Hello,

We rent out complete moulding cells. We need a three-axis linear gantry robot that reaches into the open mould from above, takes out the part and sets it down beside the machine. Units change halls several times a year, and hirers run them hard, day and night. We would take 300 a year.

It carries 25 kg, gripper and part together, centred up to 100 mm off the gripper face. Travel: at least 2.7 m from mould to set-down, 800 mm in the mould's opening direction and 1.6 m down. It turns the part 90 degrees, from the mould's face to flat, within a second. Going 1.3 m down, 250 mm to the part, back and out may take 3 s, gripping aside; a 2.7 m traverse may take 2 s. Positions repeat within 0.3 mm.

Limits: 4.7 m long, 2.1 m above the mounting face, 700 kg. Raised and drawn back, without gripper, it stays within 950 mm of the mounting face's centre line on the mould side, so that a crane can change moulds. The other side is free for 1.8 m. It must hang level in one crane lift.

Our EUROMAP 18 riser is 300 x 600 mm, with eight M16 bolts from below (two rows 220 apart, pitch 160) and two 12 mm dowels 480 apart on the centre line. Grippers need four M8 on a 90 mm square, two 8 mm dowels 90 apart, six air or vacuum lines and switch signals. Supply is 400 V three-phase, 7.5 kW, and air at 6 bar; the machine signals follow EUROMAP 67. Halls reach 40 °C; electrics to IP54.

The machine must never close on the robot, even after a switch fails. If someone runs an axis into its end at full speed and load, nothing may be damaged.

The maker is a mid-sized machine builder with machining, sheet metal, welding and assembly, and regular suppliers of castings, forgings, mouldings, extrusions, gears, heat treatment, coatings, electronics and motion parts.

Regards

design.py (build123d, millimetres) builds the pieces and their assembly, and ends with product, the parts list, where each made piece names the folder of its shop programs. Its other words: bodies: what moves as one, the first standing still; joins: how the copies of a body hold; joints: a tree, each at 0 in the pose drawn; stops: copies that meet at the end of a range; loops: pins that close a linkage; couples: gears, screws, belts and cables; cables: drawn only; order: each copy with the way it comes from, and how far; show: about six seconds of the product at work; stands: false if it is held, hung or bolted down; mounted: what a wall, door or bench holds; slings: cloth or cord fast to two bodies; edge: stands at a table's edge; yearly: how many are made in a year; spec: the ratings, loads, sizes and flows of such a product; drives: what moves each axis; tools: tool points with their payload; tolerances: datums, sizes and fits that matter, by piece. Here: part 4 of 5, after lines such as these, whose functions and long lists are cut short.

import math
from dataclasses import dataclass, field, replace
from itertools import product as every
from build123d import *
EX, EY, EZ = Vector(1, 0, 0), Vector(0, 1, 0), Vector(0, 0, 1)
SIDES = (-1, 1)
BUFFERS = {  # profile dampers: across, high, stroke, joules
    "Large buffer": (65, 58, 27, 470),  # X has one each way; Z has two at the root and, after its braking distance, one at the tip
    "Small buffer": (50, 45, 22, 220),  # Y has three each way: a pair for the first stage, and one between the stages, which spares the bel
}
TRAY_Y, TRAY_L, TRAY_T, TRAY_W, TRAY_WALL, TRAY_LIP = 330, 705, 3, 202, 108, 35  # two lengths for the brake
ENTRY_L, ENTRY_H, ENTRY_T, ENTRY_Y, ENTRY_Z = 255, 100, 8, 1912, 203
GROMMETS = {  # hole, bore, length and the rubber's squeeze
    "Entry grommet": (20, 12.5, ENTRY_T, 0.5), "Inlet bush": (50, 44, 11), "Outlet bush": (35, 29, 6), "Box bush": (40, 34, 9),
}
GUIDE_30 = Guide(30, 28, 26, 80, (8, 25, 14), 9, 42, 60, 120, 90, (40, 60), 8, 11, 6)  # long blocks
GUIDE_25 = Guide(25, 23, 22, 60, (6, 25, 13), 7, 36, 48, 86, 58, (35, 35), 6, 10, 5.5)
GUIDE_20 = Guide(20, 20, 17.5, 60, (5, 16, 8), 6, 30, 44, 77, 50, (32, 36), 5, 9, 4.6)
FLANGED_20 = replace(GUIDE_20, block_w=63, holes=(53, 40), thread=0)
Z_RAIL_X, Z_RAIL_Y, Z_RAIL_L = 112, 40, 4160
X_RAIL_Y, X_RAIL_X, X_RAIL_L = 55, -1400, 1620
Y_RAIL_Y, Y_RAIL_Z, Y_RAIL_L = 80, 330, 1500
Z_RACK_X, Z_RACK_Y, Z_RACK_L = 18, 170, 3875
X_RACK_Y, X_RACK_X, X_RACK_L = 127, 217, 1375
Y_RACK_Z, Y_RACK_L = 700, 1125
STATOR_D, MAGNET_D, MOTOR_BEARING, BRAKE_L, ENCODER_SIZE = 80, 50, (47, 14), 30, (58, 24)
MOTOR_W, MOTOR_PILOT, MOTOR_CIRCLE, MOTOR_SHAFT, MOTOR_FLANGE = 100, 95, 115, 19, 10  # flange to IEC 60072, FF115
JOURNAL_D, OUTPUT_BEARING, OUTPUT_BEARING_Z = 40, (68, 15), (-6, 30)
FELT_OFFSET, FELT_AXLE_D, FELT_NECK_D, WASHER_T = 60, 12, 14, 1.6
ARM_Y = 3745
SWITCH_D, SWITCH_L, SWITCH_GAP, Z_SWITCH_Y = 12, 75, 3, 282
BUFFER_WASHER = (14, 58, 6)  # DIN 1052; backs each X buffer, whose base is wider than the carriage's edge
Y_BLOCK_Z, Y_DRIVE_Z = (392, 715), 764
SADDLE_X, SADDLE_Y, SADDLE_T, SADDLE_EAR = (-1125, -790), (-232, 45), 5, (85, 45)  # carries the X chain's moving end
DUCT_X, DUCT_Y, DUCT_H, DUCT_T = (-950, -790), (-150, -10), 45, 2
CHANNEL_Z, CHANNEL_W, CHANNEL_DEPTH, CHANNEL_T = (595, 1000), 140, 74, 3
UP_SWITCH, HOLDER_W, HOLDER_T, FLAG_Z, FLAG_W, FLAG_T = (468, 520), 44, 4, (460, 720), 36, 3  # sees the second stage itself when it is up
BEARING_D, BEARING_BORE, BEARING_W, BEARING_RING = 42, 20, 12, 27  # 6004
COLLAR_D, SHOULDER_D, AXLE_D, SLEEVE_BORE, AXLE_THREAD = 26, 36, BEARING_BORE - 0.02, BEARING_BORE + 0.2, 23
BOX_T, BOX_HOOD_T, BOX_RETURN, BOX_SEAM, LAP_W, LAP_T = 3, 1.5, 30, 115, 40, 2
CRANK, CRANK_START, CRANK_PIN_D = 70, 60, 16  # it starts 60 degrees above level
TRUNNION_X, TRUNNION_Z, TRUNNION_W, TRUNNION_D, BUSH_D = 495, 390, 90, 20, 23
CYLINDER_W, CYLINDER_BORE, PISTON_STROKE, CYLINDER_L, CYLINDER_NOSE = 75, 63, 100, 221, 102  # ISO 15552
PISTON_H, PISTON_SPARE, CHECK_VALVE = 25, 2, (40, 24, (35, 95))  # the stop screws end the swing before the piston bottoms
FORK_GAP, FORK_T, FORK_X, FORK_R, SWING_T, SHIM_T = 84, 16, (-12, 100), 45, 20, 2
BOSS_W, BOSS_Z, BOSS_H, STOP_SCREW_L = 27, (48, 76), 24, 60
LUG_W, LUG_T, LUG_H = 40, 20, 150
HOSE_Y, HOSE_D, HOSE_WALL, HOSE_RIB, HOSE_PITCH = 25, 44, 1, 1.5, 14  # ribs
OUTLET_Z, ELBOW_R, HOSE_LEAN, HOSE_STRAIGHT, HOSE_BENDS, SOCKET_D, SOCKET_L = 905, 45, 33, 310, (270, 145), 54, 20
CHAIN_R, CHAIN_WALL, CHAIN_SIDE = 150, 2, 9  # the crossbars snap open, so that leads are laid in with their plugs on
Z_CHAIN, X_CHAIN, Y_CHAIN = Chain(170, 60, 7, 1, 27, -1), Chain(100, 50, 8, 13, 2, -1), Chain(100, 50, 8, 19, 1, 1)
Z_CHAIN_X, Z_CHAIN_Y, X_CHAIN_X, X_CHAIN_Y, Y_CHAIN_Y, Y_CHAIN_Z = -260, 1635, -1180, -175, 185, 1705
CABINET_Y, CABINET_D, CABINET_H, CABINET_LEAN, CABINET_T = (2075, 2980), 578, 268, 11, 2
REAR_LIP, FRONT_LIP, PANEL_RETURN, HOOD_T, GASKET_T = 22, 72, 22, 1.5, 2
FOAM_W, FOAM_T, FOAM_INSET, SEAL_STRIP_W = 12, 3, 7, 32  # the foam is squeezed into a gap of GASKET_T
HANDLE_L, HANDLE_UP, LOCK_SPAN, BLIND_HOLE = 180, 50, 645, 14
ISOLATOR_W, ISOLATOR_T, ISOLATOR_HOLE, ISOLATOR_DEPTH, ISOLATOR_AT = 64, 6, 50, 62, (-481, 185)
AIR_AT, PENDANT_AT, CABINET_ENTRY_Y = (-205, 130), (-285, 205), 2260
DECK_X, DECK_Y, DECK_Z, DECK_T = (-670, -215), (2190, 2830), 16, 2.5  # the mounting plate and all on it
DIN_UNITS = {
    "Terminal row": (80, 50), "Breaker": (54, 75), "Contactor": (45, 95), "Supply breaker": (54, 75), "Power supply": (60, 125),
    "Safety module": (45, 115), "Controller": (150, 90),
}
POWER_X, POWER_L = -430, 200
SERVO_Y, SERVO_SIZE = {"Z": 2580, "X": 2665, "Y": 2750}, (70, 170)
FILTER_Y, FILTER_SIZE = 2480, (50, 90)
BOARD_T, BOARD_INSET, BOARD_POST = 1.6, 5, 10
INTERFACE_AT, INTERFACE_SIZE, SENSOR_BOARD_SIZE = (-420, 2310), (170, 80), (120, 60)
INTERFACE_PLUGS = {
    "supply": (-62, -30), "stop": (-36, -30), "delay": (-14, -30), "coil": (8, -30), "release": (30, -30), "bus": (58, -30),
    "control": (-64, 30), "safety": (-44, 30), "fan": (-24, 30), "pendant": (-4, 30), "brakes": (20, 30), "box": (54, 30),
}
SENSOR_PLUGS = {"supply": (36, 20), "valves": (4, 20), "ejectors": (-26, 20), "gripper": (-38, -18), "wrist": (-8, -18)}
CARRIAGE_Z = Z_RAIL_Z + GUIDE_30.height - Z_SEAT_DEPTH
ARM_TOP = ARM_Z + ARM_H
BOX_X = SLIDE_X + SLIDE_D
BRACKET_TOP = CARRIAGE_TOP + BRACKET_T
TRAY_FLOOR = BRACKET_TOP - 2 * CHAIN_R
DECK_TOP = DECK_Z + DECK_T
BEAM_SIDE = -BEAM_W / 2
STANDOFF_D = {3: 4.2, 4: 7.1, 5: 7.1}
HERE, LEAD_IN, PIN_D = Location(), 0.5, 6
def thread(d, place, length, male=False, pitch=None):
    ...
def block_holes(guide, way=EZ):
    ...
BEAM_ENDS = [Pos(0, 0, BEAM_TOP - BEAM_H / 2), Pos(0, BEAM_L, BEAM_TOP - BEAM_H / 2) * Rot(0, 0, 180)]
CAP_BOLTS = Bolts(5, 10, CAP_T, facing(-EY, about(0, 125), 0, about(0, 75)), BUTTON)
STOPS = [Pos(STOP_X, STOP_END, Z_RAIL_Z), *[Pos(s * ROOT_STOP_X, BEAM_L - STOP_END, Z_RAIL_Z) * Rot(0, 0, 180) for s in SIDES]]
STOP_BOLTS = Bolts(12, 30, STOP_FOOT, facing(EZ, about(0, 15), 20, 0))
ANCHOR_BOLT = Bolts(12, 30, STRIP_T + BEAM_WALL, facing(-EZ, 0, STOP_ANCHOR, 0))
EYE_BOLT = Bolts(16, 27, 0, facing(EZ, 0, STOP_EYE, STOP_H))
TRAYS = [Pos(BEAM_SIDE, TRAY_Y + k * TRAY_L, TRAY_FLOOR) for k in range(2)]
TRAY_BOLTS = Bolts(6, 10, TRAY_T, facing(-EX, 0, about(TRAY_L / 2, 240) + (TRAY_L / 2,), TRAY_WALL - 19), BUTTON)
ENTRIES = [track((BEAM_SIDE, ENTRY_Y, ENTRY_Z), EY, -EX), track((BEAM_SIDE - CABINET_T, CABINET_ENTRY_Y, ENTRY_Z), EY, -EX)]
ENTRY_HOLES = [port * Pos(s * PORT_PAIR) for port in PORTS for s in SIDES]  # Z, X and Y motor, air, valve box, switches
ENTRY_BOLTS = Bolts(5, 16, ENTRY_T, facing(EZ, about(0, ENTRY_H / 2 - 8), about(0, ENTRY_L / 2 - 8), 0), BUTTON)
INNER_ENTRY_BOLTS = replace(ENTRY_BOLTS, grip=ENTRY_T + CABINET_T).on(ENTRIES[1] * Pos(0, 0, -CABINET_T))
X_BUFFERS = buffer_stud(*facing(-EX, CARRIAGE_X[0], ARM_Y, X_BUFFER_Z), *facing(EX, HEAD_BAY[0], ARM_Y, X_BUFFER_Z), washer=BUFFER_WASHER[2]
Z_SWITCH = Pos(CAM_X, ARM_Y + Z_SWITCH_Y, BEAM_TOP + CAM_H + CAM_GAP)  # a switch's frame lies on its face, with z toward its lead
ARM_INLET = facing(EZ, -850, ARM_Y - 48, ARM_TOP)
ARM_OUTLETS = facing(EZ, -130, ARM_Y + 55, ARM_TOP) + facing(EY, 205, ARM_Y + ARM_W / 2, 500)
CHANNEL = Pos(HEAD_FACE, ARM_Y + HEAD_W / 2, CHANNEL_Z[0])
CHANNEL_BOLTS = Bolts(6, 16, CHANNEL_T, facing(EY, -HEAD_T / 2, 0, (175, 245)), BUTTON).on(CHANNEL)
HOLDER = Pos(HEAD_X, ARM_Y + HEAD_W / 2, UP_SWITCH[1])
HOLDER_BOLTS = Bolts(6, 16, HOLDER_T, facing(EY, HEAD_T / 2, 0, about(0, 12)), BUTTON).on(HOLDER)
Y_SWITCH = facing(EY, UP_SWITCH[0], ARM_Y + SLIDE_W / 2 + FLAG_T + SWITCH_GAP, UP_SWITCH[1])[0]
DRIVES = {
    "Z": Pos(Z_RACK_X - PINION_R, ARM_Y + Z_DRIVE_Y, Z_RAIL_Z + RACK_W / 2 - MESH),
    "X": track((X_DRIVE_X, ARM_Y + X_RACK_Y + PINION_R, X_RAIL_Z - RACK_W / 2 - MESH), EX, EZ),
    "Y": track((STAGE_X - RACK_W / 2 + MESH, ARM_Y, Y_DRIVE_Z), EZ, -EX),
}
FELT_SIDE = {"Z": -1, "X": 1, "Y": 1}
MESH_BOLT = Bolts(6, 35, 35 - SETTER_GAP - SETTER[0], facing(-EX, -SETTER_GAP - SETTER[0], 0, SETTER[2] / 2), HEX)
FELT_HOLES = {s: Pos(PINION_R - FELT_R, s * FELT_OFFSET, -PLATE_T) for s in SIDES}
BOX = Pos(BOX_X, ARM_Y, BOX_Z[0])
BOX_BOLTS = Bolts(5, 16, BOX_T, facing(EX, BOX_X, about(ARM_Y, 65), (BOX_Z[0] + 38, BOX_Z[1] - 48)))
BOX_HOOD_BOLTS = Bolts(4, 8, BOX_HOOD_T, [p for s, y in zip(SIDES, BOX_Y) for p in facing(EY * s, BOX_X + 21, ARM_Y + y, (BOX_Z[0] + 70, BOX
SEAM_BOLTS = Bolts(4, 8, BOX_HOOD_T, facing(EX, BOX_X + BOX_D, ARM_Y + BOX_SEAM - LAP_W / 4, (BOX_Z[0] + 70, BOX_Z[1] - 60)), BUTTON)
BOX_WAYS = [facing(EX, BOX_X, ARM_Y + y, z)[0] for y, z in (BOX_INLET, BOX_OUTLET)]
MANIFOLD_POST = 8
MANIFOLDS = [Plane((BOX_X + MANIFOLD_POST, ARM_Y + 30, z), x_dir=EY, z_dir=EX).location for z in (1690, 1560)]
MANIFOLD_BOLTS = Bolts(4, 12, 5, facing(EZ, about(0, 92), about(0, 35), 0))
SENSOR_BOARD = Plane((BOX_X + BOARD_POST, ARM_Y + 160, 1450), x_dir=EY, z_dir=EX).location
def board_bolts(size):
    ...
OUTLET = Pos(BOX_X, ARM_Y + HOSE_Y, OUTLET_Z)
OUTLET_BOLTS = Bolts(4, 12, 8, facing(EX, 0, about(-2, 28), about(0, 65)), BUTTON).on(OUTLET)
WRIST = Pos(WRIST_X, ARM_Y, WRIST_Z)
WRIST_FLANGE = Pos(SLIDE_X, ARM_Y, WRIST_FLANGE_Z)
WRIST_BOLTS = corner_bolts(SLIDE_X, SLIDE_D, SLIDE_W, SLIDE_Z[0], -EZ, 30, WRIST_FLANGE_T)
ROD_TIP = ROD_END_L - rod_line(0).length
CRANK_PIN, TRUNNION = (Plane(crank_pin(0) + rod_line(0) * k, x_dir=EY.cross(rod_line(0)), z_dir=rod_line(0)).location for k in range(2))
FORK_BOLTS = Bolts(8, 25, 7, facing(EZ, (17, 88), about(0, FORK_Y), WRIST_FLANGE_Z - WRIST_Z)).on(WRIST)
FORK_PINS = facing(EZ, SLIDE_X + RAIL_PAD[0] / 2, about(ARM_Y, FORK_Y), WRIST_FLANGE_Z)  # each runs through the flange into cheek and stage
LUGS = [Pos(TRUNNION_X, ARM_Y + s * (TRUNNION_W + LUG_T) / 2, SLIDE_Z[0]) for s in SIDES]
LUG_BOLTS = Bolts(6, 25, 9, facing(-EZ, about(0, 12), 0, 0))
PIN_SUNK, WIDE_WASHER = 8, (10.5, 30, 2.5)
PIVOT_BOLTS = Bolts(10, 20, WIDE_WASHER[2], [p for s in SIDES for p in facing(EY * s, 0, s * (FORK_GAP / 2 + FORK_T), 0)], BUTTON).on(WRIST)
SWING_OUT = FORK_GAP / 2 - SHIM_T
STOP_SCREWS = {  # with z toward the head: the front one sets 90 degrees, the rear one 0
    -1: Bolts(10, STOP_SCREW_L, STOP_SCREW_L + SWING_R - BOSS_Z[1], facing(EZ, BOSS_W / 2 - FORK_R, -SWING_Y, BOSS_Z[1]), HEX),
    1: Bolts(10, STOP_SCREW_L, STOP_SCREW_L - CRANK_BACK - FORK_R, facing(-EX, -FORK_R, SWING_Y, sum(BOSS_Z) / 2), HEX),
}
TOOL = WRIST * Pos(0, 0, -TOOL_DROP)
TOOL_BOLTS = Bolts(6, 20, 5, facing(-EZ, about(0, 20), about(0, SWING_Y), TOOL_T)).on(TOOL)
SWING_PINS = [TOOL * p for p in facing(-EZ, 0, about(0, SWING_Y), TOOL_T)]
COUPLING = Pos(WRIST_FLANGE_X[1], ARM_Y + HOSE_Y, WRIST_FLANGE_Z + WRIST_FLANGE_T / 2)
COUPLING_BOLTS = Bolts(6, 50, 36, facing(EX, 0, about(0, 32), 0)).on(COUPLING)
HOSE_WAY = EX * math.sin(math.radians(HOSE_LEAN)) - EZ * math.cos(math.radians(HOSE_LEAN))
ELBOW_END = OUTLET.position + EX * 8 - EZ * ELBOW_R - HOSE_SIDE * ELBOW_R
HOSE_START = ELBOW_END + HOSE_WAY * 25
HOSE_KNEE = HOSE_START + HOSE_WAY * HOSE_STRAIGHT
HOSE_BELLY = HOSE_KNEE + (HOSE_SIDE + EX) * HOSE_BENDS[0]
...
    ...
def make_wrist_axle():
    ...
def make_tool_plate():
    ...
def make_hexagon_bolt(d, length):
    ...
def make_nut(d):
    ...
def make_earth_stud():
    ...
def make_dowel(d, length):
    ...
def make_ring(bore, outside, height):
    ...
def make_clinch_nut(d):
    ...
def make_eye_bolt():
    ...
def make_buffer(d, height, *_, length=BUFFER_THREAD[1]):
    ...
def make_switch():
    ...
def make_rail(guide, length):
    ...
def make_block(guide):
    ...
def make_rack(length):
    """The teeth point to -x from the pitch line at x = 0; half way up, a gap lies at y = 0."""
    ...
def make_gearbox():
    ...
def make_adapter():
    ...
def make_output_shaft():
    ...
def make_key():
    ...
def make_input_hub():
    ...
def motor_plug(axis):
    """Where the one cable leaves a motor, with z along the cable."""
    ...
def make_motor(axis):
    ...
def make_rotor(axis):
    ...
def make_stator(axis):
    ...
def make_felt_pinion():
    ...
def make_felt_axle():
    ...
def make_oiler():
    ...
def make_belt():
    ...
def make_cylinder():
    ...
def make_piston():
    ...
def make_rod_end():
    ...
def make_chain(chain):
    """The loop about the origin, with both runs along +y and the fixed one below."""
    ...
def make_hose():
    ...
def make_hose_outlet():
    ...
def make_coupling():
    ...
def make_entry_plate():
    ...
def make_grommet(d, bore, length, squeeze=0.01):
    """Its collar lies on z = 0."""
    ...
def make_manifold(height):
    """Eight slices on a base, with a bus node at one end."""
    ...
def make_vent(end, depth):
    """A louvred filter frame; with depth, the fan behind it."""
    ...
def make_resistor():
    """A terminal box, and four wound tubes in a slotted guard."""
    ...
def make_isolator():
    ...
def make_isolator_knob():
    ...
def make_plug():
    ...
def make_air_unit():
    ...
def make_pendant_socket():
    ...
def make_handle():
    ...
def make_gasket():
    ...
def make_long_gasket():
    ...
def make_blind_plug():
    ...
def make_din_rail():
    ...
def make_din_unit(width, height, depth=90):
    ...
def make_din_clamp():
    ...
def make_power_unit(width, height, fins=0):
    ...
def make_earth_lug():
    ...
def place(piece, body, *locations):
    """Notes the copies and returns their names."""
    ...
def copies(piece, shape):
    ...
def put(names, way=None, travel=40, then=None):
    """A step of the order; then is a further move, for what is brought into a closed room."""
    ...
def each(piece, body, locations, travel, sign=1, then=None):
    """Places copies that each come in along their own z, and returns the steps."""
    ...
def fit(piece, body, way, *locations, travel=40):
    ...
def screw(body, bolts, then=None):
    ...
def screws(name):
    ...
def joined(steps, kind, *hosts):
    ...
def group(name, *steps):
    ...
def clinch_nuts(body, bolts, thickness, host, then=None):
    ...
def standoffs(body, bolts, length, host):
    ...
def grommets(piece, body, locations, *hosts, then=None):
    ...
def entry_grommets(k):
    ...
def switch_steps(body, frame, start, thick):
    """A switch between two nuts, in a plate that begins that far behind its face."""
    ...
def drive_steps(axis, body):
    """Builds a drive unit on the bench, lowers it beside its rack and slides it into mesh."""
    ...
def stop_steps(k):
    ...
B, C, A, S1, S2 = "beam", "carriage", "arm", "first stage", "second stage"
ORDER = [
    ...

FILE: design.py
    *group(
        "wrist unit",
        put(place("Cylinder", "cylinder", TRUNNION) + place("Piston", "piston", TRUNNION)),
        each("Rod nut", "piston", [TRUNNION * Pos(0, 0, ROD_TIP)], 40, -1), each("Rod end", "piston", [CRANK_PIN], 40, -1),
        put(["@lug 1"], -EY, 30), put(["@lug 2"], EY, 30),
        fit("Wrist flange", S2, -EZ, WRIST_FLANGE, travel=140), screw(S2, LUG_BOLTS.on(*LUGS)),
        joined(each("Crank pin", "wrist", [CRANK_PIN * Pos(0, -SWING_OUT) * Rot(-90, 0, 0)], 60), "press", "Front swing arm-1", "Rear swing arm-1"),
        put(["@Front swing arm"], -EY),
        each("Wrist axle", S2, [WRIST * Rot(-90, 0, 0)], 120),
        put(["@Rear swing arm"], EY, 60),
        fit("Tool plate", "wrist", -EZ, TOOL), screw("wrist", TOOL_BOLTS),
        *[
            joined(each("Dowel 6x20", "wrist", [pin * Pos(0, 0, -PIN_SUNK)], 25), "press", "Tool plate-1", f"{arm} swing arm-1")
            for pin, arm in zip(SWING_PINS, ("Front", "Rear"))
        ],
        each("Shim", S2, [WRIST * Rot(-90 * s, 0, 0) * Pos(0, 0, SWING_OUT) for s in SIDES], 25),
        fit("Front fork cheek", S2, -EY, WRIST, travel=60), fit("Rear fork cheek", S2, EY, WRIST, travel=60), screw(S2, FORK_BOLTS),
        *[
            joined(each("Dowel 6x30", S2, [pin * Pos(0, 0, 1 - PIN_SUNK)], 35), "press", "Wrist flange-1", f"{cheek} fork cheek-1")
            for pin, cheek in zip(FORK_PINS, ("Front", "Rear"))
        ],
        each("Wide washer", S2, PIVOT_BOLTS.at, 10), screw(S2, PIVOT_BOLTS),
        put(["@front stop"], EZ, STOP_SCREW_L), put(["@rear stop"], -EX, STOP_SCREW_L),
    ),
    *put(["@wrist unit"], -EZ, 280), *screw(S2, WRIST_BOLTS),
    # the three drives
    *drive_steps("Z", C), *drive_steps("X", C), *drive_steps("Y", A),
    # stops, caps and tray
    *[step for k in range(len(STOPS)) for step in stop_steps(k)], *screw(B, STOP_BOLTS.on(*STOPS)), *each("Eye bolt", B, EYE_BOLT.on(*STOPS).at, 30),
    *screw(B, ANCHOR_BOLT.on(STOPS[0]), EY * -150), *screw(B, ANCHOR_BOLT.on(*STOPS[1:]), EY * 150),  # through the end plates' windows
    *[step for end, s in zip(BEAM_ENDS, SIDES) for step in fit("End cap", B, EY * s, end)], *screw(B, CAP_BOLTS.on(*BEAM_ENDS)),
    *fit("Chain tray", B, -EX, TRAYS[0]), *fit("Chain tray", B, -EX, TRAYS[1]), *screw(B, TRAY_BOLTS.on(*TRAYS)),
    *clinch_nuts(B, CHAIN_BOLTS["Z"][0], TRAY_T, "Chain tray-2"),
    *each("Cable entry plate", B, ENTRIES[:1], 20), *screw(B, ENTRY_BOLTS.on(ENTRIES[0])), *entry_grommets(0),
    # the cabinet
    *group(
        "electrics",
        put(place("Mounting plate", B, DECK)),
        *[clinch_nuts(B, bolts, DECK_T, "Mounting plate-1") for bolts in DECK_NUTS],
        standoffs(B, board_bolts(INTERFACE_SIZE).on(INTERFACE), BOARD_POST, "Mounting plate-1"),
        fit("Top-hat rail", B, EZ, DIN_RAIL), screw(B, DIN_BOLTS.on(DIN_RAIL)),
        *[fit(name, B, EY, frame, travel=DIN_L + 30) for name, frame in DIN_AT.items()],
        *[fit("Rail end clamp", B, EY * s, DIN_RAIL * Pos(0, p.position.Y), travel=20) for s, p in zip(SIDES, DIN_CLAMP_BOLTS.at)],
        screw(B, DIN_CLAMP_BOLTS.on(DIN_RAIL)),
        *[fit(name, B, EZ, frame) for name, frame in POWER_UNITS.items()], screw(B, POWER_BOLTS.on(*POWER_UNITS.values())),
        fit("Interface board", B, EZ, INTERFACE), screw(B, board_bolts(INTERFACE_SIZE).on(INTERFACE)),
        fit("Earth lug", B, EZ, *EARTH_BOLTS.at), screw(B, EARTH_BOLTS),
    ),
    *group("switch panel", put(place("Switch panel", B, PANELS[0])), *[clinch_nuts(B, bolts, CABINET_T, "Switch panel-1") for bolts in PANEL_NUTS]),
    *group(
        "cabinet",
        put(place("Cabinet body", B, CABINET)),
        put(["@switch panel"], -EY), joined(fit("Fan panel", B, EY, PANELS[1]), "weld", "Cabinet body-1"),  # spot welds
        *[joined(fit("Seal strip", B, way, frame, travel=60), "weld", "Cabinet body-1") for way, frame in zip((SLOPE, -EX), SEAL_STRIPS)],
        standoffs(B, DECK_BOLTS, DECK_Z, "Cabinet body-1"), clinch_nuts(B, LOCK_BOLTS, CABINET_T, "Cabinet body-1", SLOPE * 280),
        joined(each("Blind plug", B, [p * Rot(180, 0, 0) for p in front_places(HANDLE_L, -CABINET_T)], 5, then=SLOPE * 280), "press", "Cabinet body-1"),
        each("Exit filter", B, VENTS[:1], 30), each("Filter fan", B, VENTS[1:], 60), *[screw(B, bolts.on(vent), SLOPE * 280) for bolts, vent in zip(VENT_BOLTS, VENTS)],
        each("Braking resistor", B, [RESISTOR], 25), screw(B, RESISTOR_BOLTS.on(RESISTOR), EZ * 280),
        put(place("Isolator", B, ISOLATOR) + place("Isolator knob", "isolator", ISOLATOR), -EY, 70), screw(B, ISOLATOR_BOLTS.on(ISOLATOR)),
        each("Mains plug", B, PLUGS[:1], 30), each("Machine plug", B, PLUGS[1:], 30), screw(B, PLUG_BOLTS.on(*PLUGS)),
        each("Air unit", B, [AIR_UNIT], 25), each("Pendant socket", B, [PENDANT_SOCKET], 25), screw(B, FITTING_BOLTS.on(AIR_UNIT, PENDANT_SOCKET), EZ * 280 - EX * 60),
        joined(fit("Gasket", B, -EX, PANELS[0] * Pos(0, FOAM_INSET)), "glue", "Switch panel-1"),
        joined(fit("Gasket", B, -EX, PANELS[1] * Pos(0, -FOAM_INSET - FOAM_W)), "glue", "Fan panel-1"),
        *[joined(fit("Long gasket", B, -EX, frame), "glue", f"Seal strip-{k}") for k, frame in enumerate(SEAL_STRIPS, 1)],
    ),
    *put(["@cabinet"], -EX), *screw(B, CABINET_BOLTS, EZ * 280), *each("Earth lug", B, EARTH_LUGS[3:4], 10), *screw(B, BEAM_EARTH),
    *each("Cable entry plate", B, ENTRIES[1:], 50), *screw(B, INNER_ENTRY_BOLTS), *entry_grommets(1),
    *put(["@electrics"], EZ, 280), *screw(B, DECK_BOLTS),
    *group(
        "hood",
        put(place("Cabinet hood", B, CABINET)), each("Handle", B, [HANDLE], 20), screw(B, HANDLE_BOLTS.on(HANDLE)),
        joined(each("Earth stud", B, [HOOD_EARTH * Pos(0, 0, -HOOD_T)], 15, -1), "press", "Cabinet hood-1"),
        each("Earth lug", B, [HOOD_EARTH], 15), each("Nut M5", B, [HOOD_EARTH * Pos(0, 0, LUG_RING)], 15),
    ),
    *put(["@hood"], -EX, 60), *each("Lock washer", B, [p * Pos(0, 0, HOOD_T) for p in LOCK_BOLTS.at], 10), *screw(B, LOCK_BOLTS),
    # valve box, chains and hose
    *group(
        "valve box",
        put(place("Valve box tray", S2, BOX)),
        clinch_nuts(S2, CHAIN_BOLTS["Y"][1], BOX_T, "Valve box tray-1"), clinch_nuts(S2, BOX_HOOD_BOLTS, BOX_T, "Valve box tray-1"),
        standoffs(S2, MANIFOLD_BOLTS.on(*MANIFOLDS), MANIFOLD_POST, "Valve box tray-1"),
        standoffs(S2, board_bolts(SENSOR_BOARD_SIZE).on(SENSOR_BOARD), BOARD_POST, "Valve box tray-1"),
        fit("Valve terminal", S2, EX, MANIFOLDS[0], travel=120), fit("Ejector manifold", S2, EX, MANIFOLDS[1], travel=120), screw(S2, MANIFOLD_BOLTS.on(*MANIFOLDS)),
        fit("Sensor board", S2, EX, SENSOR_BOARD, travel=120), screw(S2, board_bolts(SENSOR_BOARD_SIZE).on(SENSOR_BOARD)),
    ),
    *put(["@valve box"], EX), *screw(S2, BOX_BOLTS), *grommets("Box bush", S2, [p * Pos(0, 0, BOX_T) for p in BOX_WAYS], "Valve box tray-1"),
    *group("holder", put(place("Switch holder", A, HOLDER)), switch_steps(A, Y_SWITCH, HOLDER.position.Y - Y_SWITCH.position.Y, HOLDER_T)),
    *put(["@holder"], EY), *screw(A, HOLDER_BOLTS),
    *group("channel", put(place("Chain channel", A, CHANNEL)), clinch_nuts(A, CHAIN_BOLTS["Y"][0], CHANNEL_T, "Chain channel-1")),
    *put(["@channel"], EY), *screw(A, CHANNEL_BOLTS),
    *[
        step
        for axis, bodies in (("Z", (B, C)), ("X", (C, A)), ("Y", (A, S2)))
        for step in [{"put": place(f"{axis} chain", C if axis == "Z" else bodies[0], CHAINS[axis][1]), "in_place": "threaded"}]
        + screw(bodies[0], CHAIN_BOLTS[axis][0], EX * -300 if axis == "Z" else None) + screw(bodies[1], CHAIN_BOLTS[axis][1], EY * 300 if axis == "Y" else None)
    ],
    *fit("Hose outlet", S2, EX, OUTLET), *screw(S2, OUTLET_BOLTS), *fit("Media coupling", S2, EX, COUPLING), *screw(S2, COUPLING_BOLTS),
    *joined([{"put": place("Corrugated hose", S2, Pos(HOSE_START)), "in_place": "threaded"}], "press", "Hose outlet-1", "Media coupling-1"),
    *group(
        "box cover",
        put(place("Valve box cover", S2, BOX)),
        joined(fit("Lap strip", S2, -EX, BOX), "weld", "Valve box cover-1"), clinch_nuts(S2, SEAM_BOLTS, LAP_T, "Lap strip-1"),  # spot welds
    ),
    *put(["@box cover"], EX, 130), *fit("Valve box hood", S2, EX, BOX, travel=130), *screw(S2, BOX_HOOD_BOLTS), *screw(S2, SEAM_BOLTS),
]


if __name__ == "__main__":
    assembly = Compound(children=[
        *copies("Beam", make_beam()),  # Beam
        *copies("End plate", make_end_plate()),  # End plate
        *copies("Foot", make_foot()),  # Foot
        *copies("Rail strip", make_rail_strip()),  # Rail strip
        *copies("Rack strip", make_rack_strip()),  # Rack strip
        *copies("Root rack strip", make_root_rack_strip()),  # Root rack strip
        *copies("Mould cam", make_mould_cam()),  # Mould cam
        *copies("Stop pad", make_stop_pad()),  # Stop pad
        *copies("Z rail", make_rail(GUIDE_30, Z_RAIL_L)),  # Z rail
        *copies("Dowel 6x30", make_dowel(PIN_D, 30)),  # Dowel 6x30
        *copies("Dowel 6x20", make_dowel(PIN_D, 20)),  # Dowel 6x20
        *copies("Z rack", make_rack(Z_RACK_L)),  # Z rack
        *copies("Z block", make_block(GUIDE_30)),  # Z block
        *copies("Carriage", make_carriage()),  # Carriage
        *copies("Buffer plate", make_buffer_plate()),  # Buffer plate
        *copies("X block", make_block(GUIDE_25)),  # X block
        *copies("Proximity switch", make_switch()),  # Proximity switch
        *copies("Switch nut", make_nut(SWITCH_D)),  # Switch nut
        *copies("Chain bracket", make_chain_bracket()),  # Chain bracket
        *copies("Tie bracket", make_tie_bracket()),  # Tie bracket
        *copies("Lubricator", make_oiler()),  # Lubricator
        *copies("Head plate", make_head_plate()),  # Head plate
        *copies("Y block", make_block(GUIDE_20)),  # Y block
        *copies("Small buffer", make_buffer(*BUFFERS["Small buffer"])),  # Small buffer
        *copies("Chain saddle", make_chain_saddle()),  # Chain saddle
        *copies("Cable duct", make_cable_duct()),  # Cable duct
        *copies("Arm", make_arm()),  # Arm
        *copies("Front strip", make_front_strip()),  # Front strip
        *copies("Rear strip", make_rear_strip()),  # Rear strip
        *copies("Arm flange", make_arm_flange()),  # Arm flange
        *copies("Tail plate", make_tail_plate()),  # Tail plate
        *copies("X rail", make_rail(GUIDE_25, X_RAIL_L)),  # X rail
        *copies("X rack", make_rack(X_RACK_L)),  # X rack
        *copies("Head pin", make_dowel(8, 24)),  # Head pin
        *copies("Inlet bush", make_grommet(*GROMMETS["Inlet bush"])),  # Inlet bush
        *copies("Outlet bush", make_grommet(*GROMMETS["Outlet bush"])),  # Outlet bush
        *copies("Type plate", make_type_plate()),  # Type plate
        *copies("Tail stop", make_tail_stop()),  # Tail stop
        *copies("Tail cap", make_tail_cap()),  # Tail cap
        *copies("Pulley", make_pulley()),  # Pulley
        *copies("Bearing inner ring", make_ring(BEARING_BORE, BEARING_RING, BEARING_W)),  # Bearing inner ring
        *copies("Bearing outer ring", make_ring(BEARING_RING + 0.1, BEARING_D, BEARING_W)),  # Bearing outer ring
        *copies("Bearing spacer", make_bearing_spacer()),  # Bearing spacer
        *copies("Pulley axle", make_pulley_axle()),  # Pulley axle
        *copies("Axle sleeve", make_axle_sleeve()),  # Axle sleeve
        *copies("First stage", make_first_stage()),  # First stage
        *copies("Y rail", make_rail(GUIDE_20, Y_RAIL_L)),  # Y rail
        *copies("Y rack", make_rack(Y_RACK_L)),  # Y rack
        *copies("Stage block", make_block(FLANGED_20)),  # Stage block
        *copies("Belt", make_belt()),  # Belt
        *copies("Stage lid", make_stage_lid()),  # Stage lid
        *copies("Large buffer", make_buffer(*BUFFERS["Large buffer"])),  # Large buffer
        *copies("X buffer", make_buffer(*BUFFERS["Large buffer"], length=X_BUFFERS.length)),  # X buffer
        *copies("Buffer washer", make_ring(*BUFFER_WASHER)),  # Buffer washer
        *copies("Nut M6", make_nut(6)),  # Nut M6
        *copies("Nut M10", make_nut(10)),  # Nut M10
        *copies("Pulley cheek", make_pulley_cheek()),  # Pulley cheek
        *copies("Clamp jaw", make_clamp_jaw()),  # Clamp jaw
        *copies("Head clamp", make_head_clamp()),  # Head clamp
        *copies("Stage clamp", make_stage_clamp()),  # Stage clamp
        *copies("Second stage", make_second_stage()),  # Second stage
        *copies("Stage rail", make_rail(GUIDE_20, Y_RAIL_L)),  # Stage rail
        *copies("Buffer bracket", make_buffer_bracket()),  # Buffer bracket
        *copies("Striker", make_striker()),  # Striker
        *copies("Switch flag", make_switch_flag()),  # Switch flag
        *copies("Switch holder", make_switch_holder()),  # Switch holder
        *copies("Second stage lid", make_second_stage_lid()),  # Second stage lid
        *copies("Trunnion lug", make_trunnion_lug()),  # Trunnion lug
        *copies("Bush", make_ring(TRUNNION_D, BUSH_D + 0.05, LUG_T)),  # Bush
        *copies("Front swing arm", make_front_swing_arm()),  # Front swing arm
        *copies("Rear swing arm", make_rear_swing_arm()),  # Rear swing arm
        *copies("Cylinder", make_cylinder()),  # Cylinder
        *copies("Piston", make_piston()),  # Piston
        *copies("Rod nut", make_nut(16)),  # Rod nut
        *copies("Rod end", make_rod_end()),  # Rod end
        *copies("Wrist flange", make_wrist_flange()),  # Wrist flange
        *copies("Crank pin", make_dowel(CRANK_PIN_D, 2 * SWING_OUT)),  # Crank pin
        *copies("Wrist axle", make_wrist_axle()),  # Wrist axle
        *copies("Tool plate", make_tool_plate()),  # Tool plate
        *copies("Shim", make_ring(BEARING_BORE, COLLAR_D, SHIM_T)),  # Shim
        *copies("Front fork cheek", make_front_fork_cheek()),  # Front fork cheek
        *copies("Rear fork cheek", make_rear_fork_cheek()),  # Rear fork cheek
        *copies("Wide washer", make_ring(*WIDE_WASHER)),  # Wide washer
        *copies("Z gearbox", make_gearbox()),  # Z gearbox
        *copies("Z motor adapter", make_adapter()),  # Z motor adapter
        *copies("Z output shaft", make_output_shaft()),  # Z output shaft
        *copies("Z input hub", make_input_hub()),  # Z input hub
        *copies("Z output bearing", make_ring(JOURNAL_D + 0.1, *OUTPUT_BEARING)),  # Z output bearing
        *copies("Z motor", make_motor("Z")),  # Z motor
        *copies("Z rotor", make_rotor("Z")),  # Z rotor
        *copies("Z stator", make_stator("Z")),  # Z stator
        *copies("Z motor bearing", make_ring(MOTOR_SHAFT + 0.1, *MOTOR_BEARING)),  # Z motor bearing
        *copies("Z encoder", make_ring(MOTOR_SHAFT + 0.1, *ENCODER_SIZE)),  # Z encoder
        *copies("Z brake", make_ring(MOTOR_SHAFT + 0.1, STATOR_D, BRAKE_L)),  # Z brake
        *copies("Washer M8", make_ring(8.4, 16, WASHER_T)),  # Washer M8
        *copies("Gearbox plate", make_gearbox_plate()),  # Gearbox plate
        *copies("Key", make_key()),  # Key
        *copies("Pinion", make_pinion()),  # Pinion
        *copies("End washer", make_end_washer()),  # End washer
        *copies("Felt axle", make_felt_axle()),  # Felt axle
        *copies("Felt pinion", make_felt_pinion()),  # Felt pinion
        *copies("Mesh setter", make_mesh_setter()),  # Mesh setter
        *copies("Drive stand", make_drive_stand()),  # Drive stand
        *copies("X gearbox", make_gearbox()),  # X gearbox
        *copies("X motor adapter", make_adapter()),  # X motor adapter
        *copies("X output shaft", make_output_shaft()),  # X output shaft
        *copies("X input hub", make_input_hub()),  # X input hub
        *copies("X output bearing", make_ring(JOURNAL_D + 0.1, *OUTPUT_BEARING)),  # X output bearing
        *copies("X motor", make_motor("X")),  # X motor
        *copies("X rotor", make_rotor("X")),  # X rotor
        *copies("X stator", make_stator("X")),  # X stator
        *copies("X motor bearing", make_ring(MOTOR_SHAFT + 0.1, *MOTOR_BEARING)),  # X motor bearing
        *copies("X encoder", make_ring(MOTOR_SHAFT + 0.1, *ENCODER_SIZE)),  # X encoder
        *copies("X brake", make_ring(MOTOR_SHAFT + 0.1, STATOR_D, BRAKE_L)),  # X brake
        *copies("Y gearbox", make_gearbox()),  # Y gearbox
        *copies("Y motor adapter", make_adapter()),  # Y motor adapter
        *copies("Y output shaft", make_output_shaft()),  # Y output shaft
        *copies("Y input hub", make_input_hub()),  # Y input hub
        *copies("Y output bearing", make_ring(JOURNAL_D + 0.1, *OUTPUT_BEARING)),  # Y output bearing
        *copies("Y motor", make_motor("Y")),  # Y motor
        *copies("Y rotor", make_rotor("Y")),  # Y rotor
        *copies("Y stator", make_stator("Y")),  # Y stator
        *copies("Y motor bearing", make_ring(MOTOR_SHAFT + 0.1, *MOTOR_BEARING)),  # Y motor bearing
        *copies("Y encoder", make_ring(MOTOR_SHAFT + 0.1, *ENCODER_SIZE)),  # Y encoder
        *copies("Y brake", make_ring(MOTOR_SHAFT + 0.1, STATOR_D, BRAKE_L)),  # Y brake
        *copies("Stop block", make_stop_block()),  # Stop block
        *copies("Eye bolt", make_eye_bolt()),  # Eye bolt
        *copies("End cap", make_end_cap()),  # End cap
        *copies("Chain tray", make_chain_tray()),  # Chain tray
        *copies("Clinch nut M5", make_clinch_nut(5)),  # Clinch nut M5
        *copies("Cable entry plate", make_entry_plate()),  # Cable entry plate
        *copies("Entry grommet", make_grommet(*GROMMETS["Entry grommet"])),  # Entry grommet
        *copies("Mounting plate", make_mounting_plate()),  # Mounting plate

        *copies("Clinch nut M4", make_clinch_nut(4)),  # Clinch nut M4
        *copies("Standoff M3x10", make_ring(3, STANDOFF_D[3], BOARD_POST)),  # Standoff M3x10
        *copies("Top-hat rail", make_din_rail()),  # Top-hat rail
        *copies("Terminal row", make_din_unit(*DIN_UNITS["Terminal row"])),  # Terminal row
        *copies("Breaker", make_din_unit(*DIN_UNITS["Breaker"])),  # Breaker
        *copies("Contactor", make_din_unit(*DIN_UNITS["Contactor"])),  # Contactor
        *copies("Supply breaker", make_din_unit(*DIN_UNITS["Supply breaker"])),  # Supply breaker
        *copies("Power supply", make_din_unit(*DIN_UNITS["Power supply"])),  # Power supply
        *copies("Safety module", make_din_unit(*DIN_UNITS["Safety module"])),  # Safety module
        *copies("Controller", make_din_unit(*DIN_UNITS["Controller"])),  # Controller
        *copies("Rail end clamp", make_din_clamp()),  # Rail end clamp
        *copies("Z servo drive", make_power_unit(*SERVO_SIZE, fins=7)),  # Z servo drive
        *copies("X servo drive", make_power_unit(*SERVO_SIZE, fins=7)),  # X servo drive
        *copies("Y servo drive", make_power_unit(*SERVO_SIZE, fins=7)),  # Y servo drive
        *copies("Mains filter", make_power_unit(*FILTER_SIZE)),  # Mains filter
        *copies("Braking resistor", make_resistor()),  # Braking resistor
        *copies("Interface board", make_interface_board()),  # Interface board
        *copies("Earth lug", make_earth_lug()),  # Earth lug
        *copies("Switch panel", make_switch_panel()),  # Switch panel
        *copies("Cabinet body", make_cabinet_body()),  # Cabinet body
        *copies("Fan panel", make_fan_panel()),  # Fan panel
        *copies("Seal strip", make_seal_strip()),  # Seal strip
        *copies("Standoff M5x16", make_ring(5, STANDOFF_D[5], DECK_Z)),  # Standoff M5x16
        *copies("Clinch nut M6", make_clinch_nut(6)),  # Clinch nut M6
        *copies("Blind plug", make_blind_plug()),  # Blind plug
        *copies("Exit filter", make_vent(0, 20)),  # Exit filter
        *copies("Filter fan", make_vent(1, 60)),  # Filter fan
        *copies("Isolator", make_isolator()),  # Isolator
        *copies("Isolator knob", make_isolator_knob()),  # Isolator knob
        *copies("Mains plug", make_plug()),  # Mains plug
        *copies("Machine plug", make_plug()),  # Machine plug
        *copies("Air unit", make_air_unit()),  # Air unit
        *copies("Pendant socket", make_pendant_socket()),  # Pendant socket
        *copies("Gasket", make_gasket()),  # Gasket
        *copies("Long gasket", make_long_gasket()),  # Long gasket
        *copies("Cabinet hood", make_cabinet_hood()),  # Cabinet hood
        *copies("Handle", make_handle()),  # Handle
        *copies("Earth stud", make_earth_stud()),  # Earth stud
        *copies("Nut M5", make_nut(5)),  # Nut M5
        *copies("Lock washer", make_ring(6.4, 18, 1.6)),  # Lock washer
        *copies("Valve box tray", make_valve_box_tray()),  # Valve box tray
        *copies("Standoff M4x8", make_ring(4, STANDOFF_D[4], MANIFOLD_POST)),  # Standoff M4x8
        *copies("Valve terminal", make_manifold(70)),  # Valve terminal
        *copies("Ejector manifold", make_manifold(80)),  # Ejector manifold
        *copies("Sensor board", make_sensor_board()),  # Sensor board
        *copies("Box bush", make_grommet(*GROMMETS["Box bush"])),  # Box bush
        *copies("Chain channel", make_chain_channel()),  # Chain channel
        *copies("Z chain", make_chain(Z_CHAIN)),  # Z chain
        *copies("X chain", make_chain(X_CHAIN)),  # X chain
        *copies("Y chain", make_chain(Y_CHAIN)),  # Y chain
        *copies("Hose outlet", make_hose_outlet()),  # Hose outlet
        *copies("Media coupling", make_coupling()),  # Media coupling
        *copies("Corrugated hose", make_hose()),  # Corrugated hose
        *copies("Valve box hood", make_valve_box_hood()),  # Valve box hood
        *copies("Valve box cover", make_valve_box_cover()),  # Valve box cover
        *copies("Lap strip", make_lap_strip()),  # Lap strip
        *screws("Cap screw M3x8"),  # Cap screw M3x8
        *screws("Cap screw M4x8"),  # Cap screw M4x8
        *screws("Cap screw M4x12"),  # Cap screw M4x12
        *screws("Cap screw M4x25"),  # Cap screw M4x25
        *screws("Cap screw M5x8"),  # Cap screw M5x8
        *screws("Cap screw M5x10"),  # Cap screw M5x10
        *screws("Cap screw M5x16"),  # Cap screw M5x16
        *screws("Cap screw M5x20"),  # Cap screw M5x20
        *screws("Cap screw M5x25"),  # Cap screw M5x25
        *screws("Cap screw M5x30"),  # Cap screw M5x30
        *screws("Cap screw M6x20"),  # Cap screw M6x20
        *screws("Cap screw M6x25"),  # Cap screw M6x25
        *screws("Cap screw M6x30"),  # Cap screw M6x30
        *screws("Cap screw M6x35"),  # Cap screw M6x35
        *screws("Cap screw M6x50"),  # Cap screw M6x50
        *screws("Cap screw M8x16"),  # Cap screw M8x16
        *screws("Cap screw M8x20"),  # Cap screw M8x20
        *screws("Cap screw M8x25"),  # Cap screw M8x25
        *screws("Cap screw M8x35"),  # Cap screw M8x35
        *screws("Cap screw M8x70"),  # Cap screw M8x70
        *screws("Cap screw M8x100"),  # Cap screw M8x100
        *screws("Cap screw M10x30"),  # Cap screw M10x30
        *screws("Cap screw M10x45"),  # Cap screw M10x45
        *screws("Cap screw M12x30"),  # Cap screw M12x30
        *screws("Button screw M4x6"),  # Button screw M4x6
        *screws("Button screw M4x8"),  # Button screw M4x8
        *screws("Button screw M4x10"),  # Button screw M4x10
        *screws("Button screw M4x12"),  # Button screw M4x12
        *screws("Button screw M5x8"),  # Button screw M5x8
        *screws("Button screw M5x10"),  # Button screw M5x10
        *screws("Button screw M5x12"),  # Button screw M5x12
        *screws("Button screw M5x16"),  # Button screw M5x16
        *screws("Button screw M6x10"),  # Button screw M6x10
        *screws("Button screw M6x12"),  # Button screw M6x12
        *screws("Button screw M6x16"),  # Button screw M6x16
        *screws("Button screw M6x20"),  # Button screw M6x20
        *screws("Button screw M10x20"),  # Button screw M10x20
        *screws("Button screw M10x25"),  # Button screw M10x25
        *screws("Button screw M12x30"),  # Button screw M12x30
        *copies("Hexagon bolt M6x35", make_hexagon_bolt(MESH_BOLT.d, MESH_BOLT.length)),  # Hexagon bolt M6x35
        *copies("Hexagon bolt M10x60", make_hexagon_bolt(STOP_SCREWS[1].d, STOP_SCREW_L)),  # Hexagon bolt M10x60
    ])


# ================================================================ cables and air lines
def on(body, *stations):
    return [[body, [round(v, 1) for v in p], [round(v, 3) + 0 for v in Vector(way).normalized()]] for p, way in stations]


def cable(d, colour, *parts):
    return {"d": d, "finish": f"{colour} rubber", "through": [station for part in parts for station in part]}


def round_loop(axis, offset, fixed, bend, moving):
    """A cable's way through a chain, that far from its middle."""
    chain, frame = CHAINS[axis]
    at, plane = (lambda y, z: (frame * Pos(offset, y, z)).position), Plane(frame)
    along, up = plane.y_dir, plane.z_dir
    return (
        on(fixed, (at((chain.fixed + 0.5) * chain.pitch, -CHAIN_R), -along))
        + on(bend[0], (at(0, -CHAIN_R), -along), (at(-CHAIN_R, 0), up))
        + on(bend[1], (at(0, CHAIN_R), along))
        + on(moving, (at((chain.moving + 0.5) * chain.pitch, CHAIN_R), along))
    )


LANES = (20, -5, -25, -43, -57, 40, -69)  # across the Z chain: three motors, air, valve box and two switches


def to_carriage(k):
    """Out of the cabinet, along the inside of the beam, and through the Z chain; the two switch leads share a grommet."""
    inner, x = (ENTRIES[1] * ENTRY_HOLES[min(k, 5)]).position + EY * {5: -3, 6: 3}.get(k, 0), Z_CHAIN_X + LANES[k]
    rank = inner.Y - CABINET_ENTRY_Y
    outer, run = Vector(BEAM_SIDE, ENTRY_Y - rank, inner.Z), Vector(-55 + rank / 2, 0, inner.Z)
    return on(
        B, (inner + Vector(rank / 3 - 95, 65, 0), -EY), (inner - EX * 15, EX), (inner + EX * 15, EX),
        (run + EY * (inner.Y - 70), -EY), (run + EY * (outer.Y + 70), -EY), (outer + EX * 15, -EX), (outer - EX * 15, -EX),
        ((x, outer.Y - 45, (outer.Z + TRAY_FLOOR) / 2 + 15), (0, -1, -1)),
    ) + round_loop("Z", LANES[k], B, (B, C), C)


def to_arm(k):
    """Through the X chain and the duct into the arm: Y motor, valve box, air, oil and the arm-up switch."""
    lane, in_duct, in_bush, in_arm = ((-22, -85, (3, 12), -35), (0, -105, (3, 0), -48), (22, -122, (3, -12), -61), (34, -135, (-9, -6), -74), (-35, -70, (-9, 7), -22))[k]
    inlet = ARM_INLET[0].position + Vector(*in_bush, SADDLE_T / 2)
    return round_loop("X", lane, C, (C, A), A) + on(
        A, ((DUCT_X[0] - 5, ARM_Y + in_duct, ARM_TOP + 30), (1, 0.8, 0)), (inlet, (0.5, 0.1, -1)), ((inlet.X + 130, ARM_Y + in_arm, ARM_TOP - 80), EX)
    )


def to_box(k):
    """Out of the arm's side, through the Y chain and into the valve box."""
    side, inlet, s = ARM_OUTLETS[1].position, BOX_WAYS[0].position, SIDES[k]
    return (
        on(A, ((side.X - 120, ARM_Y - 20, side.Z + 7 * s), EX), (side + EZ * 7 * s, EY))
        + round_loop("Y", 10 * s, A, (S1, S1), S2)
        + on(S2, (inlet - EY * 8 * s, (1, 0, -0.5)))
    )


def under_arm(lane):
    """Below the buffer and the way of the arm's tail stop."""
    x, low = Z_CHAIN_X + lane, CARRIAGE_Z - 30
    return on(C, ((x, ARM_Y - 195, BRACKET_TOP + 25), EY), ((x, ARM_Y - 60, low), EY), ((x, ARM_Y + 120, low), EY))


def by_arm(body, *stations):
    """Stations whose y counts from the arm's middle."""
    return on(body, *[(Vector(p) + EY * ARM_Y, way) for p, way in stations])


def into_felt(axis, body, way, below):
    """An oil line's end on the neck of a felt pinion's hollow axle."""
    neck = (DRIVES[axis] * FELT_HOLES[FELT_SIDE[axis]] * Pos(0, 0, -below)).position
    return on(body, (neck - way * FELT_NECK_D / 2, way))


def into_cylinder(*port):
    """Down along the cylinder and into a port that faces up."""
    way = -Plane(TRUNNION).z_dir
    return on("cylinder", *[((TRUNNION * Pos(port) * Pos(0, 0, z)).position, way) for z in (50, 0)])


def into_switch(frame):
    return (frame * Pos(0, 0, SWITCH_L)).position, -Plane(frame).z_dir


def earth_lead(k):
    """Where a lead leaves an earth lug."""
    return (EARTH_LUGS[k] * Pos(20, 0, 3.5)).position, Plane(EARTH_LUGS[k]).x_dir


def onto_earth(k):
    at, way = earth_lead(k)
    return at, -way


def into_motor(axis):
    plug = Plane(DRIVES[axis] * motor_plug(axis))
    return plug.origin, -plug.z_dir


def servo_output(axis):
    return on(B, ((POWER_X + POWER_L / 2, SERVO_Y[axis], DECK_TOP + SERVO_SIZE[1] - 20), EX))


def down_slide(start, k):
    """From inside the valve box into the second stage, and down it; nine lines lie in a ring in the bush, round the tenth."""
    ring = (EY * (10.5 if k < 9 else 0)).rotate(Axis.X, 40 * k)
    way = BOX_WAYS[1].position + ring
    return on(S2, start, (way, -EX), ((way.X - 45 - ring.Z, way.Y, way.Z - 70), -EZ))


def through_hose(k):
    """Down to the outlet and through the hose; six lines lie in a ring round the seventh."""
    turn, r, bend, slant = math.radians(60 * k), 8 if k < 6 else 0, HOSE_BENDS[1], math.sqrt(0.5)
    stations = [((BOX_X - 45, ARM_Y + HOSE_Y, OUTLET_Z + 70), -EZ), (OUTLET.position + EX * 4, EX)]
    stations += [(ELBOW_END, HOSE_WAY), (HOSE_KNEE, HOSE_WAY), (HOSE_BELLY, -EZ)]
    stations += [(HOSE_BELLY - EX * bend + (EX - EZ) * (bend * slant), (EX + EZ) * -slant), (HOSE_FOOT, -EX)]
    stations += [((COUPLING.position.X + 15, HOSE_END.Y, HOSE_END.Z), -EX)]
    return on(S2, *[(Vector(p) + EY * (r * math.cos(turn)) + EY.cross(way) * (r * math.sin(turn)), way) for p, way in stations])


def lead(d, colour, start, end, body=B):
    return cable(d, colour, on(body, start, end))


def din_terminal(name, side, dy=0):
    """A terminal on one of the two shoulders of a unit on the top-hat rail."""
    height = DIN_UNITS[name][1]
    return DIN_AT[name].position + Vector(34 * side, dy, height - min(18, height / 4))


def arch(d, colour, a, b, rise=45):
    """A lead that leaves a terminal upward and comes down on another."""
    a, b = Vector(a), Vector(b)
    middle, way = (a + b) / 2, b - a
    return cable(d, colour, on(B, (a, EZ), ((middle.X, middle.Y, max(a.Z, b.Z) + rise), (way.X, way.Y, 0)), (b, -EZ)))


def power_top(name, dx):
    height = (FILTER_SIZE if "filter" in name else SERVO_SIZE)[1]
    return POWER_UNITS[name].position + Vector(dx, 0, height)


def board_plug(frame, at):
    return (frame * Pos(*at, BOARD_T)).position


def interface(name):
    return board_plug(INTERFACE, INTERFACE_PLUGS[name])


def sensor(name):
    return board_plug(SENSOR_BOARD, SENSOR_PLUGS[name])


def inside(frame, depth, dx=0):
    return (frame * Pos(dx, 0, -depth)).position


def manifold(k, *at):
    return (MANIFOLDS[k] * Pos(*at)).position


# Rails   400 V 3~, 11 A: mains plug - isolator - 16 A breaker - contactor - filter - three servo drives (11, 8 and 12 A peak to their motors).
#         All mains leads are 2.5 mm2; the power supply has a 6 A breaker of its own.
#         DC link, 565 to 780 V: joins the three drives, so that the Y drive's chopper and the resistor, outside the cabinet, take what any
#         axis gives back: 520 W over the shown cycle and 9 kW at most. The resistor's thermal switch opens the safety module's loop.
#         24 V, 10 A: power supply - interface board, fused there for controller, fan, pendant, valve box and safety module,
#         which passes it on to the drives' logic.
#         Air, 6 bar: air unit - valve terminal - ejectors, gripper and, through piloted check valves, the wrist cylinder.
#         Oil: lubricator - the three felt pinions.
# Earth   mains plug - mounting plate; from there to cabinet and beam, and to the hood. The motors are earthed by their cables.
# Motors  Z, X and Y each hang on their servo drive by one hybrid cable: 4 x 1.5 mm2, encoder pair and brake pair.
# Brakes  Z, X and Y motor, 24 V, 2.5 A together: the controller's release, switched on the interface board, goes by each drive into its motor's cable.
# Bus     controller - the three drives; controller - interface board - valve box cable (24 V, 0 V, valve supply, bus pair) - sensor board -
#         valve terminal and ejectors.
# Pendant its socket has three leads: data to the controller, 24 V from the interface board, stop and enabling buttons to the safety module.
# Stop    the pendant's button and the machine's guards (EUROMAP 67) reach the safety module in two channels. Its instant contact cuts the
#         valves' supply, so that the wrist's valve centres and the check valves hold it, while the ejectors keep their vacuum; the drives
#         brake the axes. Its delayed contact, 0.6 s later, drops contactor and brakes and takes the drives' torque off.
#         The robot works inside a guarded cell, so its racks, pinions and belt are open.
# Sensors the arm-up switch on the head and the mould-area switch on the carriage go to the safety module, which makes the machine's
#         "mould area free" only while one of them is on: arm up, or carriage over the cam, away from the mould. A dead switch or a
#         broken lead reads as not free. Each switch tests itself and drops its two outputs at a fault; the module asks for both, and
#         for their change in every cycle. The drives watch the ends of travel by safely limited position.
#         Vacuum switches, the wrist cylinder's end switches and the gripper's switches: sensor board - valve terminal's bus node - controller.
# Fan     24 V 0.5 A, from the interface board.
CABLES = [
    cable(12, "black", servo_output("Z"), to_carriage(0), under_arm(LANES[0]),
          by_arm(C, ((-215, 250, 385), (0.5, 0.7, 0.8)), ((-70, 305, 510), (1, 0, 0.9))), on(C, into_motor("Z"))),
    cable(12, "black", servo_output("X"), to_carriage(1), under_arm(LANES[1]),
          by_arm(C, ((-230, 280, 390), (0.5, 0.7, 0.6)), ((-60, 328, 465), (1, 0, 0.2)), ((80, 290, 560), (0.6, -0.6, 0.8))), on(C, into_motor("X"))),
    cable(12, "black", servo_output("Y"), to_carriage(2), to_arm(0),
          on(A, ((-260, ARM_Y + 30, ARM_TOP - 90), EX), (ARM_OUTLETS[0].position, EZ), ((-130, ARM_Y + 80, Y_DRIVE_Z + 12), EZ), into_motor("Y"))),
    cable(10, "black", on(B, (inside(AIR_UNIT, 16), -EY), ((-235, 2780, 225), -EY)), to_carriage(3), to_arm(2), to_box(1),
          on(S2, (manifold(0, 170, -70, 60), EZ), (manifold(0, 84, 0, 45), -EY))),
    cable(8, "black", on(B, (interface("box"), EZ)), to_carriage(4), to_arm(1), to_box(0),
          on(S2, (sensor("supply") + Vector(50, -10, 40), -EZ), (sensor("supply"), -EX))),
    cable(5, "yellow", on(B, (din_terminal("Safety module", 1, -18), EZ), ((-430, 2440, 225), (1, -1, 0))), to_carriage(5), under_arm(7),
          by_arm(C, ((-235, 250, 355), (0.3, 1, 0.5)), ((-120, 315, 425), (1, 0.1, 0.1)), ((30, 308, 438), (1, -0.4, 0))), on(C, into_switch(Z_SWITCH))),
    cable(5, "yellow", on(B, (din_terminal("Safety module", -1, -18), EZ), ((-450, 2425, 232), (1, -1, 0))), to_carriage(6), to_arm(4),
          on(A, (ARM_OUTLETS[1].position + Vector(-110, -90, 0), EX), (ARM_OUTLETS[1].position + EX * 10, EY)),
          by_arm(A, ((260, 128, 505), EX), ((425, 178, 520), (1, 0.6, 0))), on(A, into_switch(Y_SWITCH))),
    # in the cabinet
    cable(9, "grey", on(B, (inside(PLUGS[0], 20), EY), ((-400, 2185, 120), (-1, 0, 0.6)), (inside(ISOLATOR, ISOLATOR_DEPTH, 12), -EY))),
    lead(8, "grey", (inside(ISOLATOR, ISOLATOR_DEPTH, -12), EY), (din_terminal("Breaker", -1), -EZ)),
    lead(4, "green", (inside(PLUGS[0], 20, -40), EY), onto_earth(1)),
    lead(4, "green", earth_lead(2), onto_earth(3)),
    cable(4, "green", on(B, earth_lead(0), ((-525, 2180, 60), EZ), ((-640, 2175, 130), EZ), ((-540, 2165, 220), EZ), onto_earth(4))),
    arch(8, "black", din_terminal("Breaker", 1), din_terminal("Contactor", -1)),
    arch(8, "black", din_terminal("Breaker", 1, -15), din_terminal("Supply breaker", -1), 70),
    arch(8, "black", din_terminal("Supply breaker", 1), din_terminal("Power supply", -1)),
    arch(8, "black", din_terminal("Contactor", 1), power_top("Mains filter", -70)),
    arch(8, "black", power_top("Mains filter", 40), power_top("Z servo drive", -70)),
    arch(8, "black", power_top("Z servo drive", -45), power_top("X servo drive", -70)),
    arch(8, "black", power_top("X servo drive", -45), power_top("Y servo drive", -70)),
    arch(7, "orange", power_top("Z servo drive", 30), power_top("X servo drive", 30)),
    arch(7, "orange", power_top("X servo drive", 45), power_top("Y servo drive", 30)),
    cable(7, "orange", on(B, (power_top("Y servo drive", 50), EZ), ((-400, 2820, 225), EY), ((-425, 2885, 140), -EZ), (inside(RESISTOR, 16, -4), EY))),
    cable(4, "yellow", on(B, (din_terminal("Safety module", 1, 18), EZ), ((-555, 2700, 205), EY), ((-480, 2870, 130), (0.5, 0.6, -1)), (inside(RESISTOR, 16, 5), EY))),
    arch(5, "grey", din_terminal("Controller", 1, 20), power_top("Z servo drive", -90)),
    arch(5, "grey", power_top("Z servo drive", 0), power_top("X servo drive", -10), 35),
    arch(5, "grey", power_top("X servo drive", 10), power_top("Y servo drive", 0), 35),
    arch(4, "yellow", din_terminal("Safety module", 1, 12), power_top("Z servo drive", -20)),
    arch(4, "yellow", power_top("Z servo drive", -28), power_top("X servo drive", -28), 30),
    arch(4, "yellow", power_top("X servo drive", -20), power_top("Y servo drive", -20), 30),
    arch(4, "yellow", din_terminal("Safety module", -1, 12), din_terminal("Controller", -1)),
    arch(5, "red", din_terminal("Power supply", 1), interface("supply")),
    arch(4, "blue", interface("control"), din_terminal("Controller", 1, -50), 60),
    arch(4, "blue", interface("release"), din_terminal("Controller", 1, -30), 140),
    arch(4, "blue", interface("safety"), din_terminal("Safety module", 1, -12)),
    arch(4, "yellow", interface("stop"), din_terminal("Safety module", 1), 60),
    arch(4, "blue", interface("coil"), din_terminal("Contactor", 1, -14)),
    arch(4, "yellow", interface("delay"), din_terminal("Safety module", 1, 6), 75),
    arch(5, "grey", interface("bus"), din_terminal("Controller", 1, 0), 130),
    arch(4, "blue", interface("brakes"), power_top("Z servo drive", 65), 55),
    arch(4, "blue", power_top("Z servo drive", 80), power_top("X servo drive", 65), 30),
    arch(4, "blue", power_top("X servo drive", 80), power_top("Y servo drive", 70), 30),
    cable(4, "blue", on(B, (interface("fan"), EZ), ((-545, 2560, 225), EY), ((-550, 2800, 190), EY), (inside(VENTS[1], 60, -59), EY))),
    lead(10, "grey", (inside(PLUGS[1], 20), EY), (din_terminal("Terminal row", 1), -EZ)),
    arch(6, "yellow", din_terminal("Terminal row", -1, -20), din_terminal("Safety module", -1, -12), 60),
    arch(6, "grey", din_terminal("Terminal row", -1, 10), din_terminal("Controller", -1, -40), 100),
    cable(6, "yellow", on(B, (inside(PENDANT_SOCKET, 16, 6), -EY), ((-620, 2700, 215), -EY), (din_terminal("Safety module", -1), -EZ))),
    cable(6, "grey", on(B, (inside(PENDANT_SOCKET, 16), -EY), ((-500, 2830, 222), (-1, -0.8, 0)), (din_terminal("Controller", 1, 55), -EZ))),
    cable(4, "blue", on(B, (inside(PENDANT_SOCKET, 16, -6), -EY), ((-300, 2600, 242), -EY), ((-390, 2420, 170), (-0.4, -1, -1)), (interface("pendant"), -EZ))),
    # in the valve box and down the second stage
    lead(4, "grey", (sensor("valves"), EX), (manifold(0, 84, -30, 50), -EY), S2),
    lead(4, "grey", (sensor("ejectors"), EX), (manifold(1, 84, -20, 50), -EY), S2),
    lead(8, "blue", (manifold(0, -60, -45, 15), -EZ), (manifold(1, -60, 45, 15), -EZ), S2),
    cable(8, "blue", down_slide((manifold(1, -41, -42, 50), -EZ), 3), through_hose(6)),
    *[cable(6, "blue", down_slide((manifold(1, x, -42, 50), -EZ), k), through_hose(k)) for x, k in ((-24, 2), (-8, 1))],
    *[cable(6, "blue", on(S2, (manifold(0, -84, y, 20), -EY)), down_slide((manifold(1, *way), -EZ), k), through_hose(n))
      for y, way, k, n in ((0, (-122, 0, 62), 9, 3), (36, (-112, 0, 62), 4, 4), (-36, (-117, 0, 70), 8, 5))],
    cable(5, "grey", down_slide((sensor("gripper"), EX), 6), through_hose(0)),
    *[cable(6, "blue", on(S2, (manifold(0, -84, 20 * s, 15), -EY)), down_slide((manifold(1, -115 + 5 * s, 0, 45), -EZ), 5 if s < 0 else 0),
            into_cylinder(10 * s, (CYLINDER_W + CHECK_VALVE[1]) / 2, CHECK_VALVE[2][1])) for s in SIDES],
    cable(4, "grey", down_slide((sensor("wrist"), EX), 7), into_cylinder(20, 0, CYLINDER_L - CYLINDER_NOSE)),
    # oil lines
    cable(4, "white", by_arm(C, ((70, -116, 379), EY), ((70, -35, 379), EY), ((45, 0, 366), (-1, 0, -0.7)), ((15, 3, 346), (-1, 0.3, -0.2)), ((-5, 35, 345), EY)),
          into_felt("Z", C, EY, 30)),
    cable(4, "white", by_arm(C, ((80, -116, 379), EY), ((80, 70, 378), EY), ((105, 92, 378), EX), ((165, 108, 378), (1, 0.7, 0)), ((203, 143, 400), EZ)),
          into_felt("X", C, -EX, 16)),
    cable(4, "white", by_arm(C, ((67, -158, 392), -EX), ((-100, -170, 392), -EX), ((-300, -205, 386), -EX)), to_arm(3),
          by_arm(A, ((0, -30, 605), EX), ((250, 38, 595), EX), ((284, 47, 630), EZ), ((284, 47, 785), EZ), ((266, 20, 822), (-0.5, -1, 0.3))), into_felt("Y", A, -EY, 21)),
]


# ================================================================ the product
def made(material, finish):
    return {"material": material, "finish": finish}


def bought(name, finish, material="steel", **more):
    return {"bought": name, "finish": finish, "material": material, **more}


WHITE, ORANGE, BLACK, GREY = "#f1f2f3 paint", "#f4671c paint", "#1c1c1e plastic", "#c9ccd0 plastic"
S235, S355, DC01 = "mild steel S235", "structural steel S355", "steel DC01"
AL_PLATE, AL_PROFILE, AL_SHEET = "aluminium 6061-T6", "aluminium 6063-T6", "aluminium 5052-H32"
MADE = {
    **dict.fromkeys(("Beam", "Arm", "Chain bracket", "Pulley cheek"), made(S355, WHITE)),
    **dict.fromkeys(("End plate", "Foot", "Rail strip", "Rack strip", "Root rack strip", "Mould cam", "Stop pad"), made(S235, WHITE)),
    **dict.fromkeys(("Front strip", "Rear strip", "Arm flange", "Tail plate"), made(S235, WHITE)),
    **dict.fromkeys(("Chain tray", "Tie bracket", "Chain saddle", "Switch holder", "Switch flag"), made(S235, WHITE)),
    **dict.fromkeys(("Cabinet body", "Switch panel", "Fan panel", "Seal strip", "Cable duct", "Chain channel"), made(DC01, WHITE)),
    **dict.fromkeys(("End cap", "Cabinet hood"), made(DC01, ORANGE)),
    **dict.fromkeys(("Stop block", "End washer"), made(S235, "blackened steel")),
    "Tail stop": made(S355, "blackened steel"),
    "Clamp jaw": made(AL_PROFILE, "aluminium"),
    **dict.fromkeys(("Pulley axle", "Wrist axle", "Axle sleeve", "Bearing spacer"), made("free-cutting steel 11SMnPb30", "blackened steel")),
    **dict.fromkeys(("Carriage", "Head plate", "Gearbox plate", "Drive stand", "Mesh setter", "Pulley", "Head clamp", "Stage clamp"), made(AL_PLATE, "aluminium")),
    **dict.fromkeys(("Wrist flange", "Trunnion lug", "Front fork cheek", "Rear fork cheek", "Front swing arm", "Rear swing arm", "Tool plate"), made(AL_PLATE, "aluminium")),
    **dict.fromkeys(("First stage", "Second stage"), made(AL_PROFILE, WHITE)),
    "Stage lid": made(AL_PLATE, WHITE),
    "Second stage lid": made(AL_SHEET, WHITE),
    **dict.fromkeys(("Valve box tray", "Valve box hood", "Valve box cover", "Lap strip"), made(AL_SHEET, ORANGE)),
    **dict.fromkeys(("Interface board", "Sensor board"), made("FR4", "green plastic")),
    "Type plate": made(AL_SHEET, "#9a9da1 paint"),
    "Mounting plate": made("galvanised steel DX51D", "zinc steel"),
    "Pinion": made("case-hardening steel 16MnCr5", "steel"),
    "Tail cap": made("ABS", "#f4671c plastic"),
    **dict.fromkeys(("Buffer bracket", "Striker"), made(AL_PLATE, "aluminium")),
    "Buffer plate": made(S235, "zinc steel"),
}


def guide_parts(prefix, guide, blocks=""):
    name = f"linear ball guide size {guide.size}{blocks}"
    tapped = {"threads": [thread(guide.block_screw, p, -guide.thread) for p in block_holes(guide)]} if guide.thread else {}
    return {f"{prefix} rail": bought(name, "steel"), f"{prefix} block": bought(name, "steel", **tapped)}
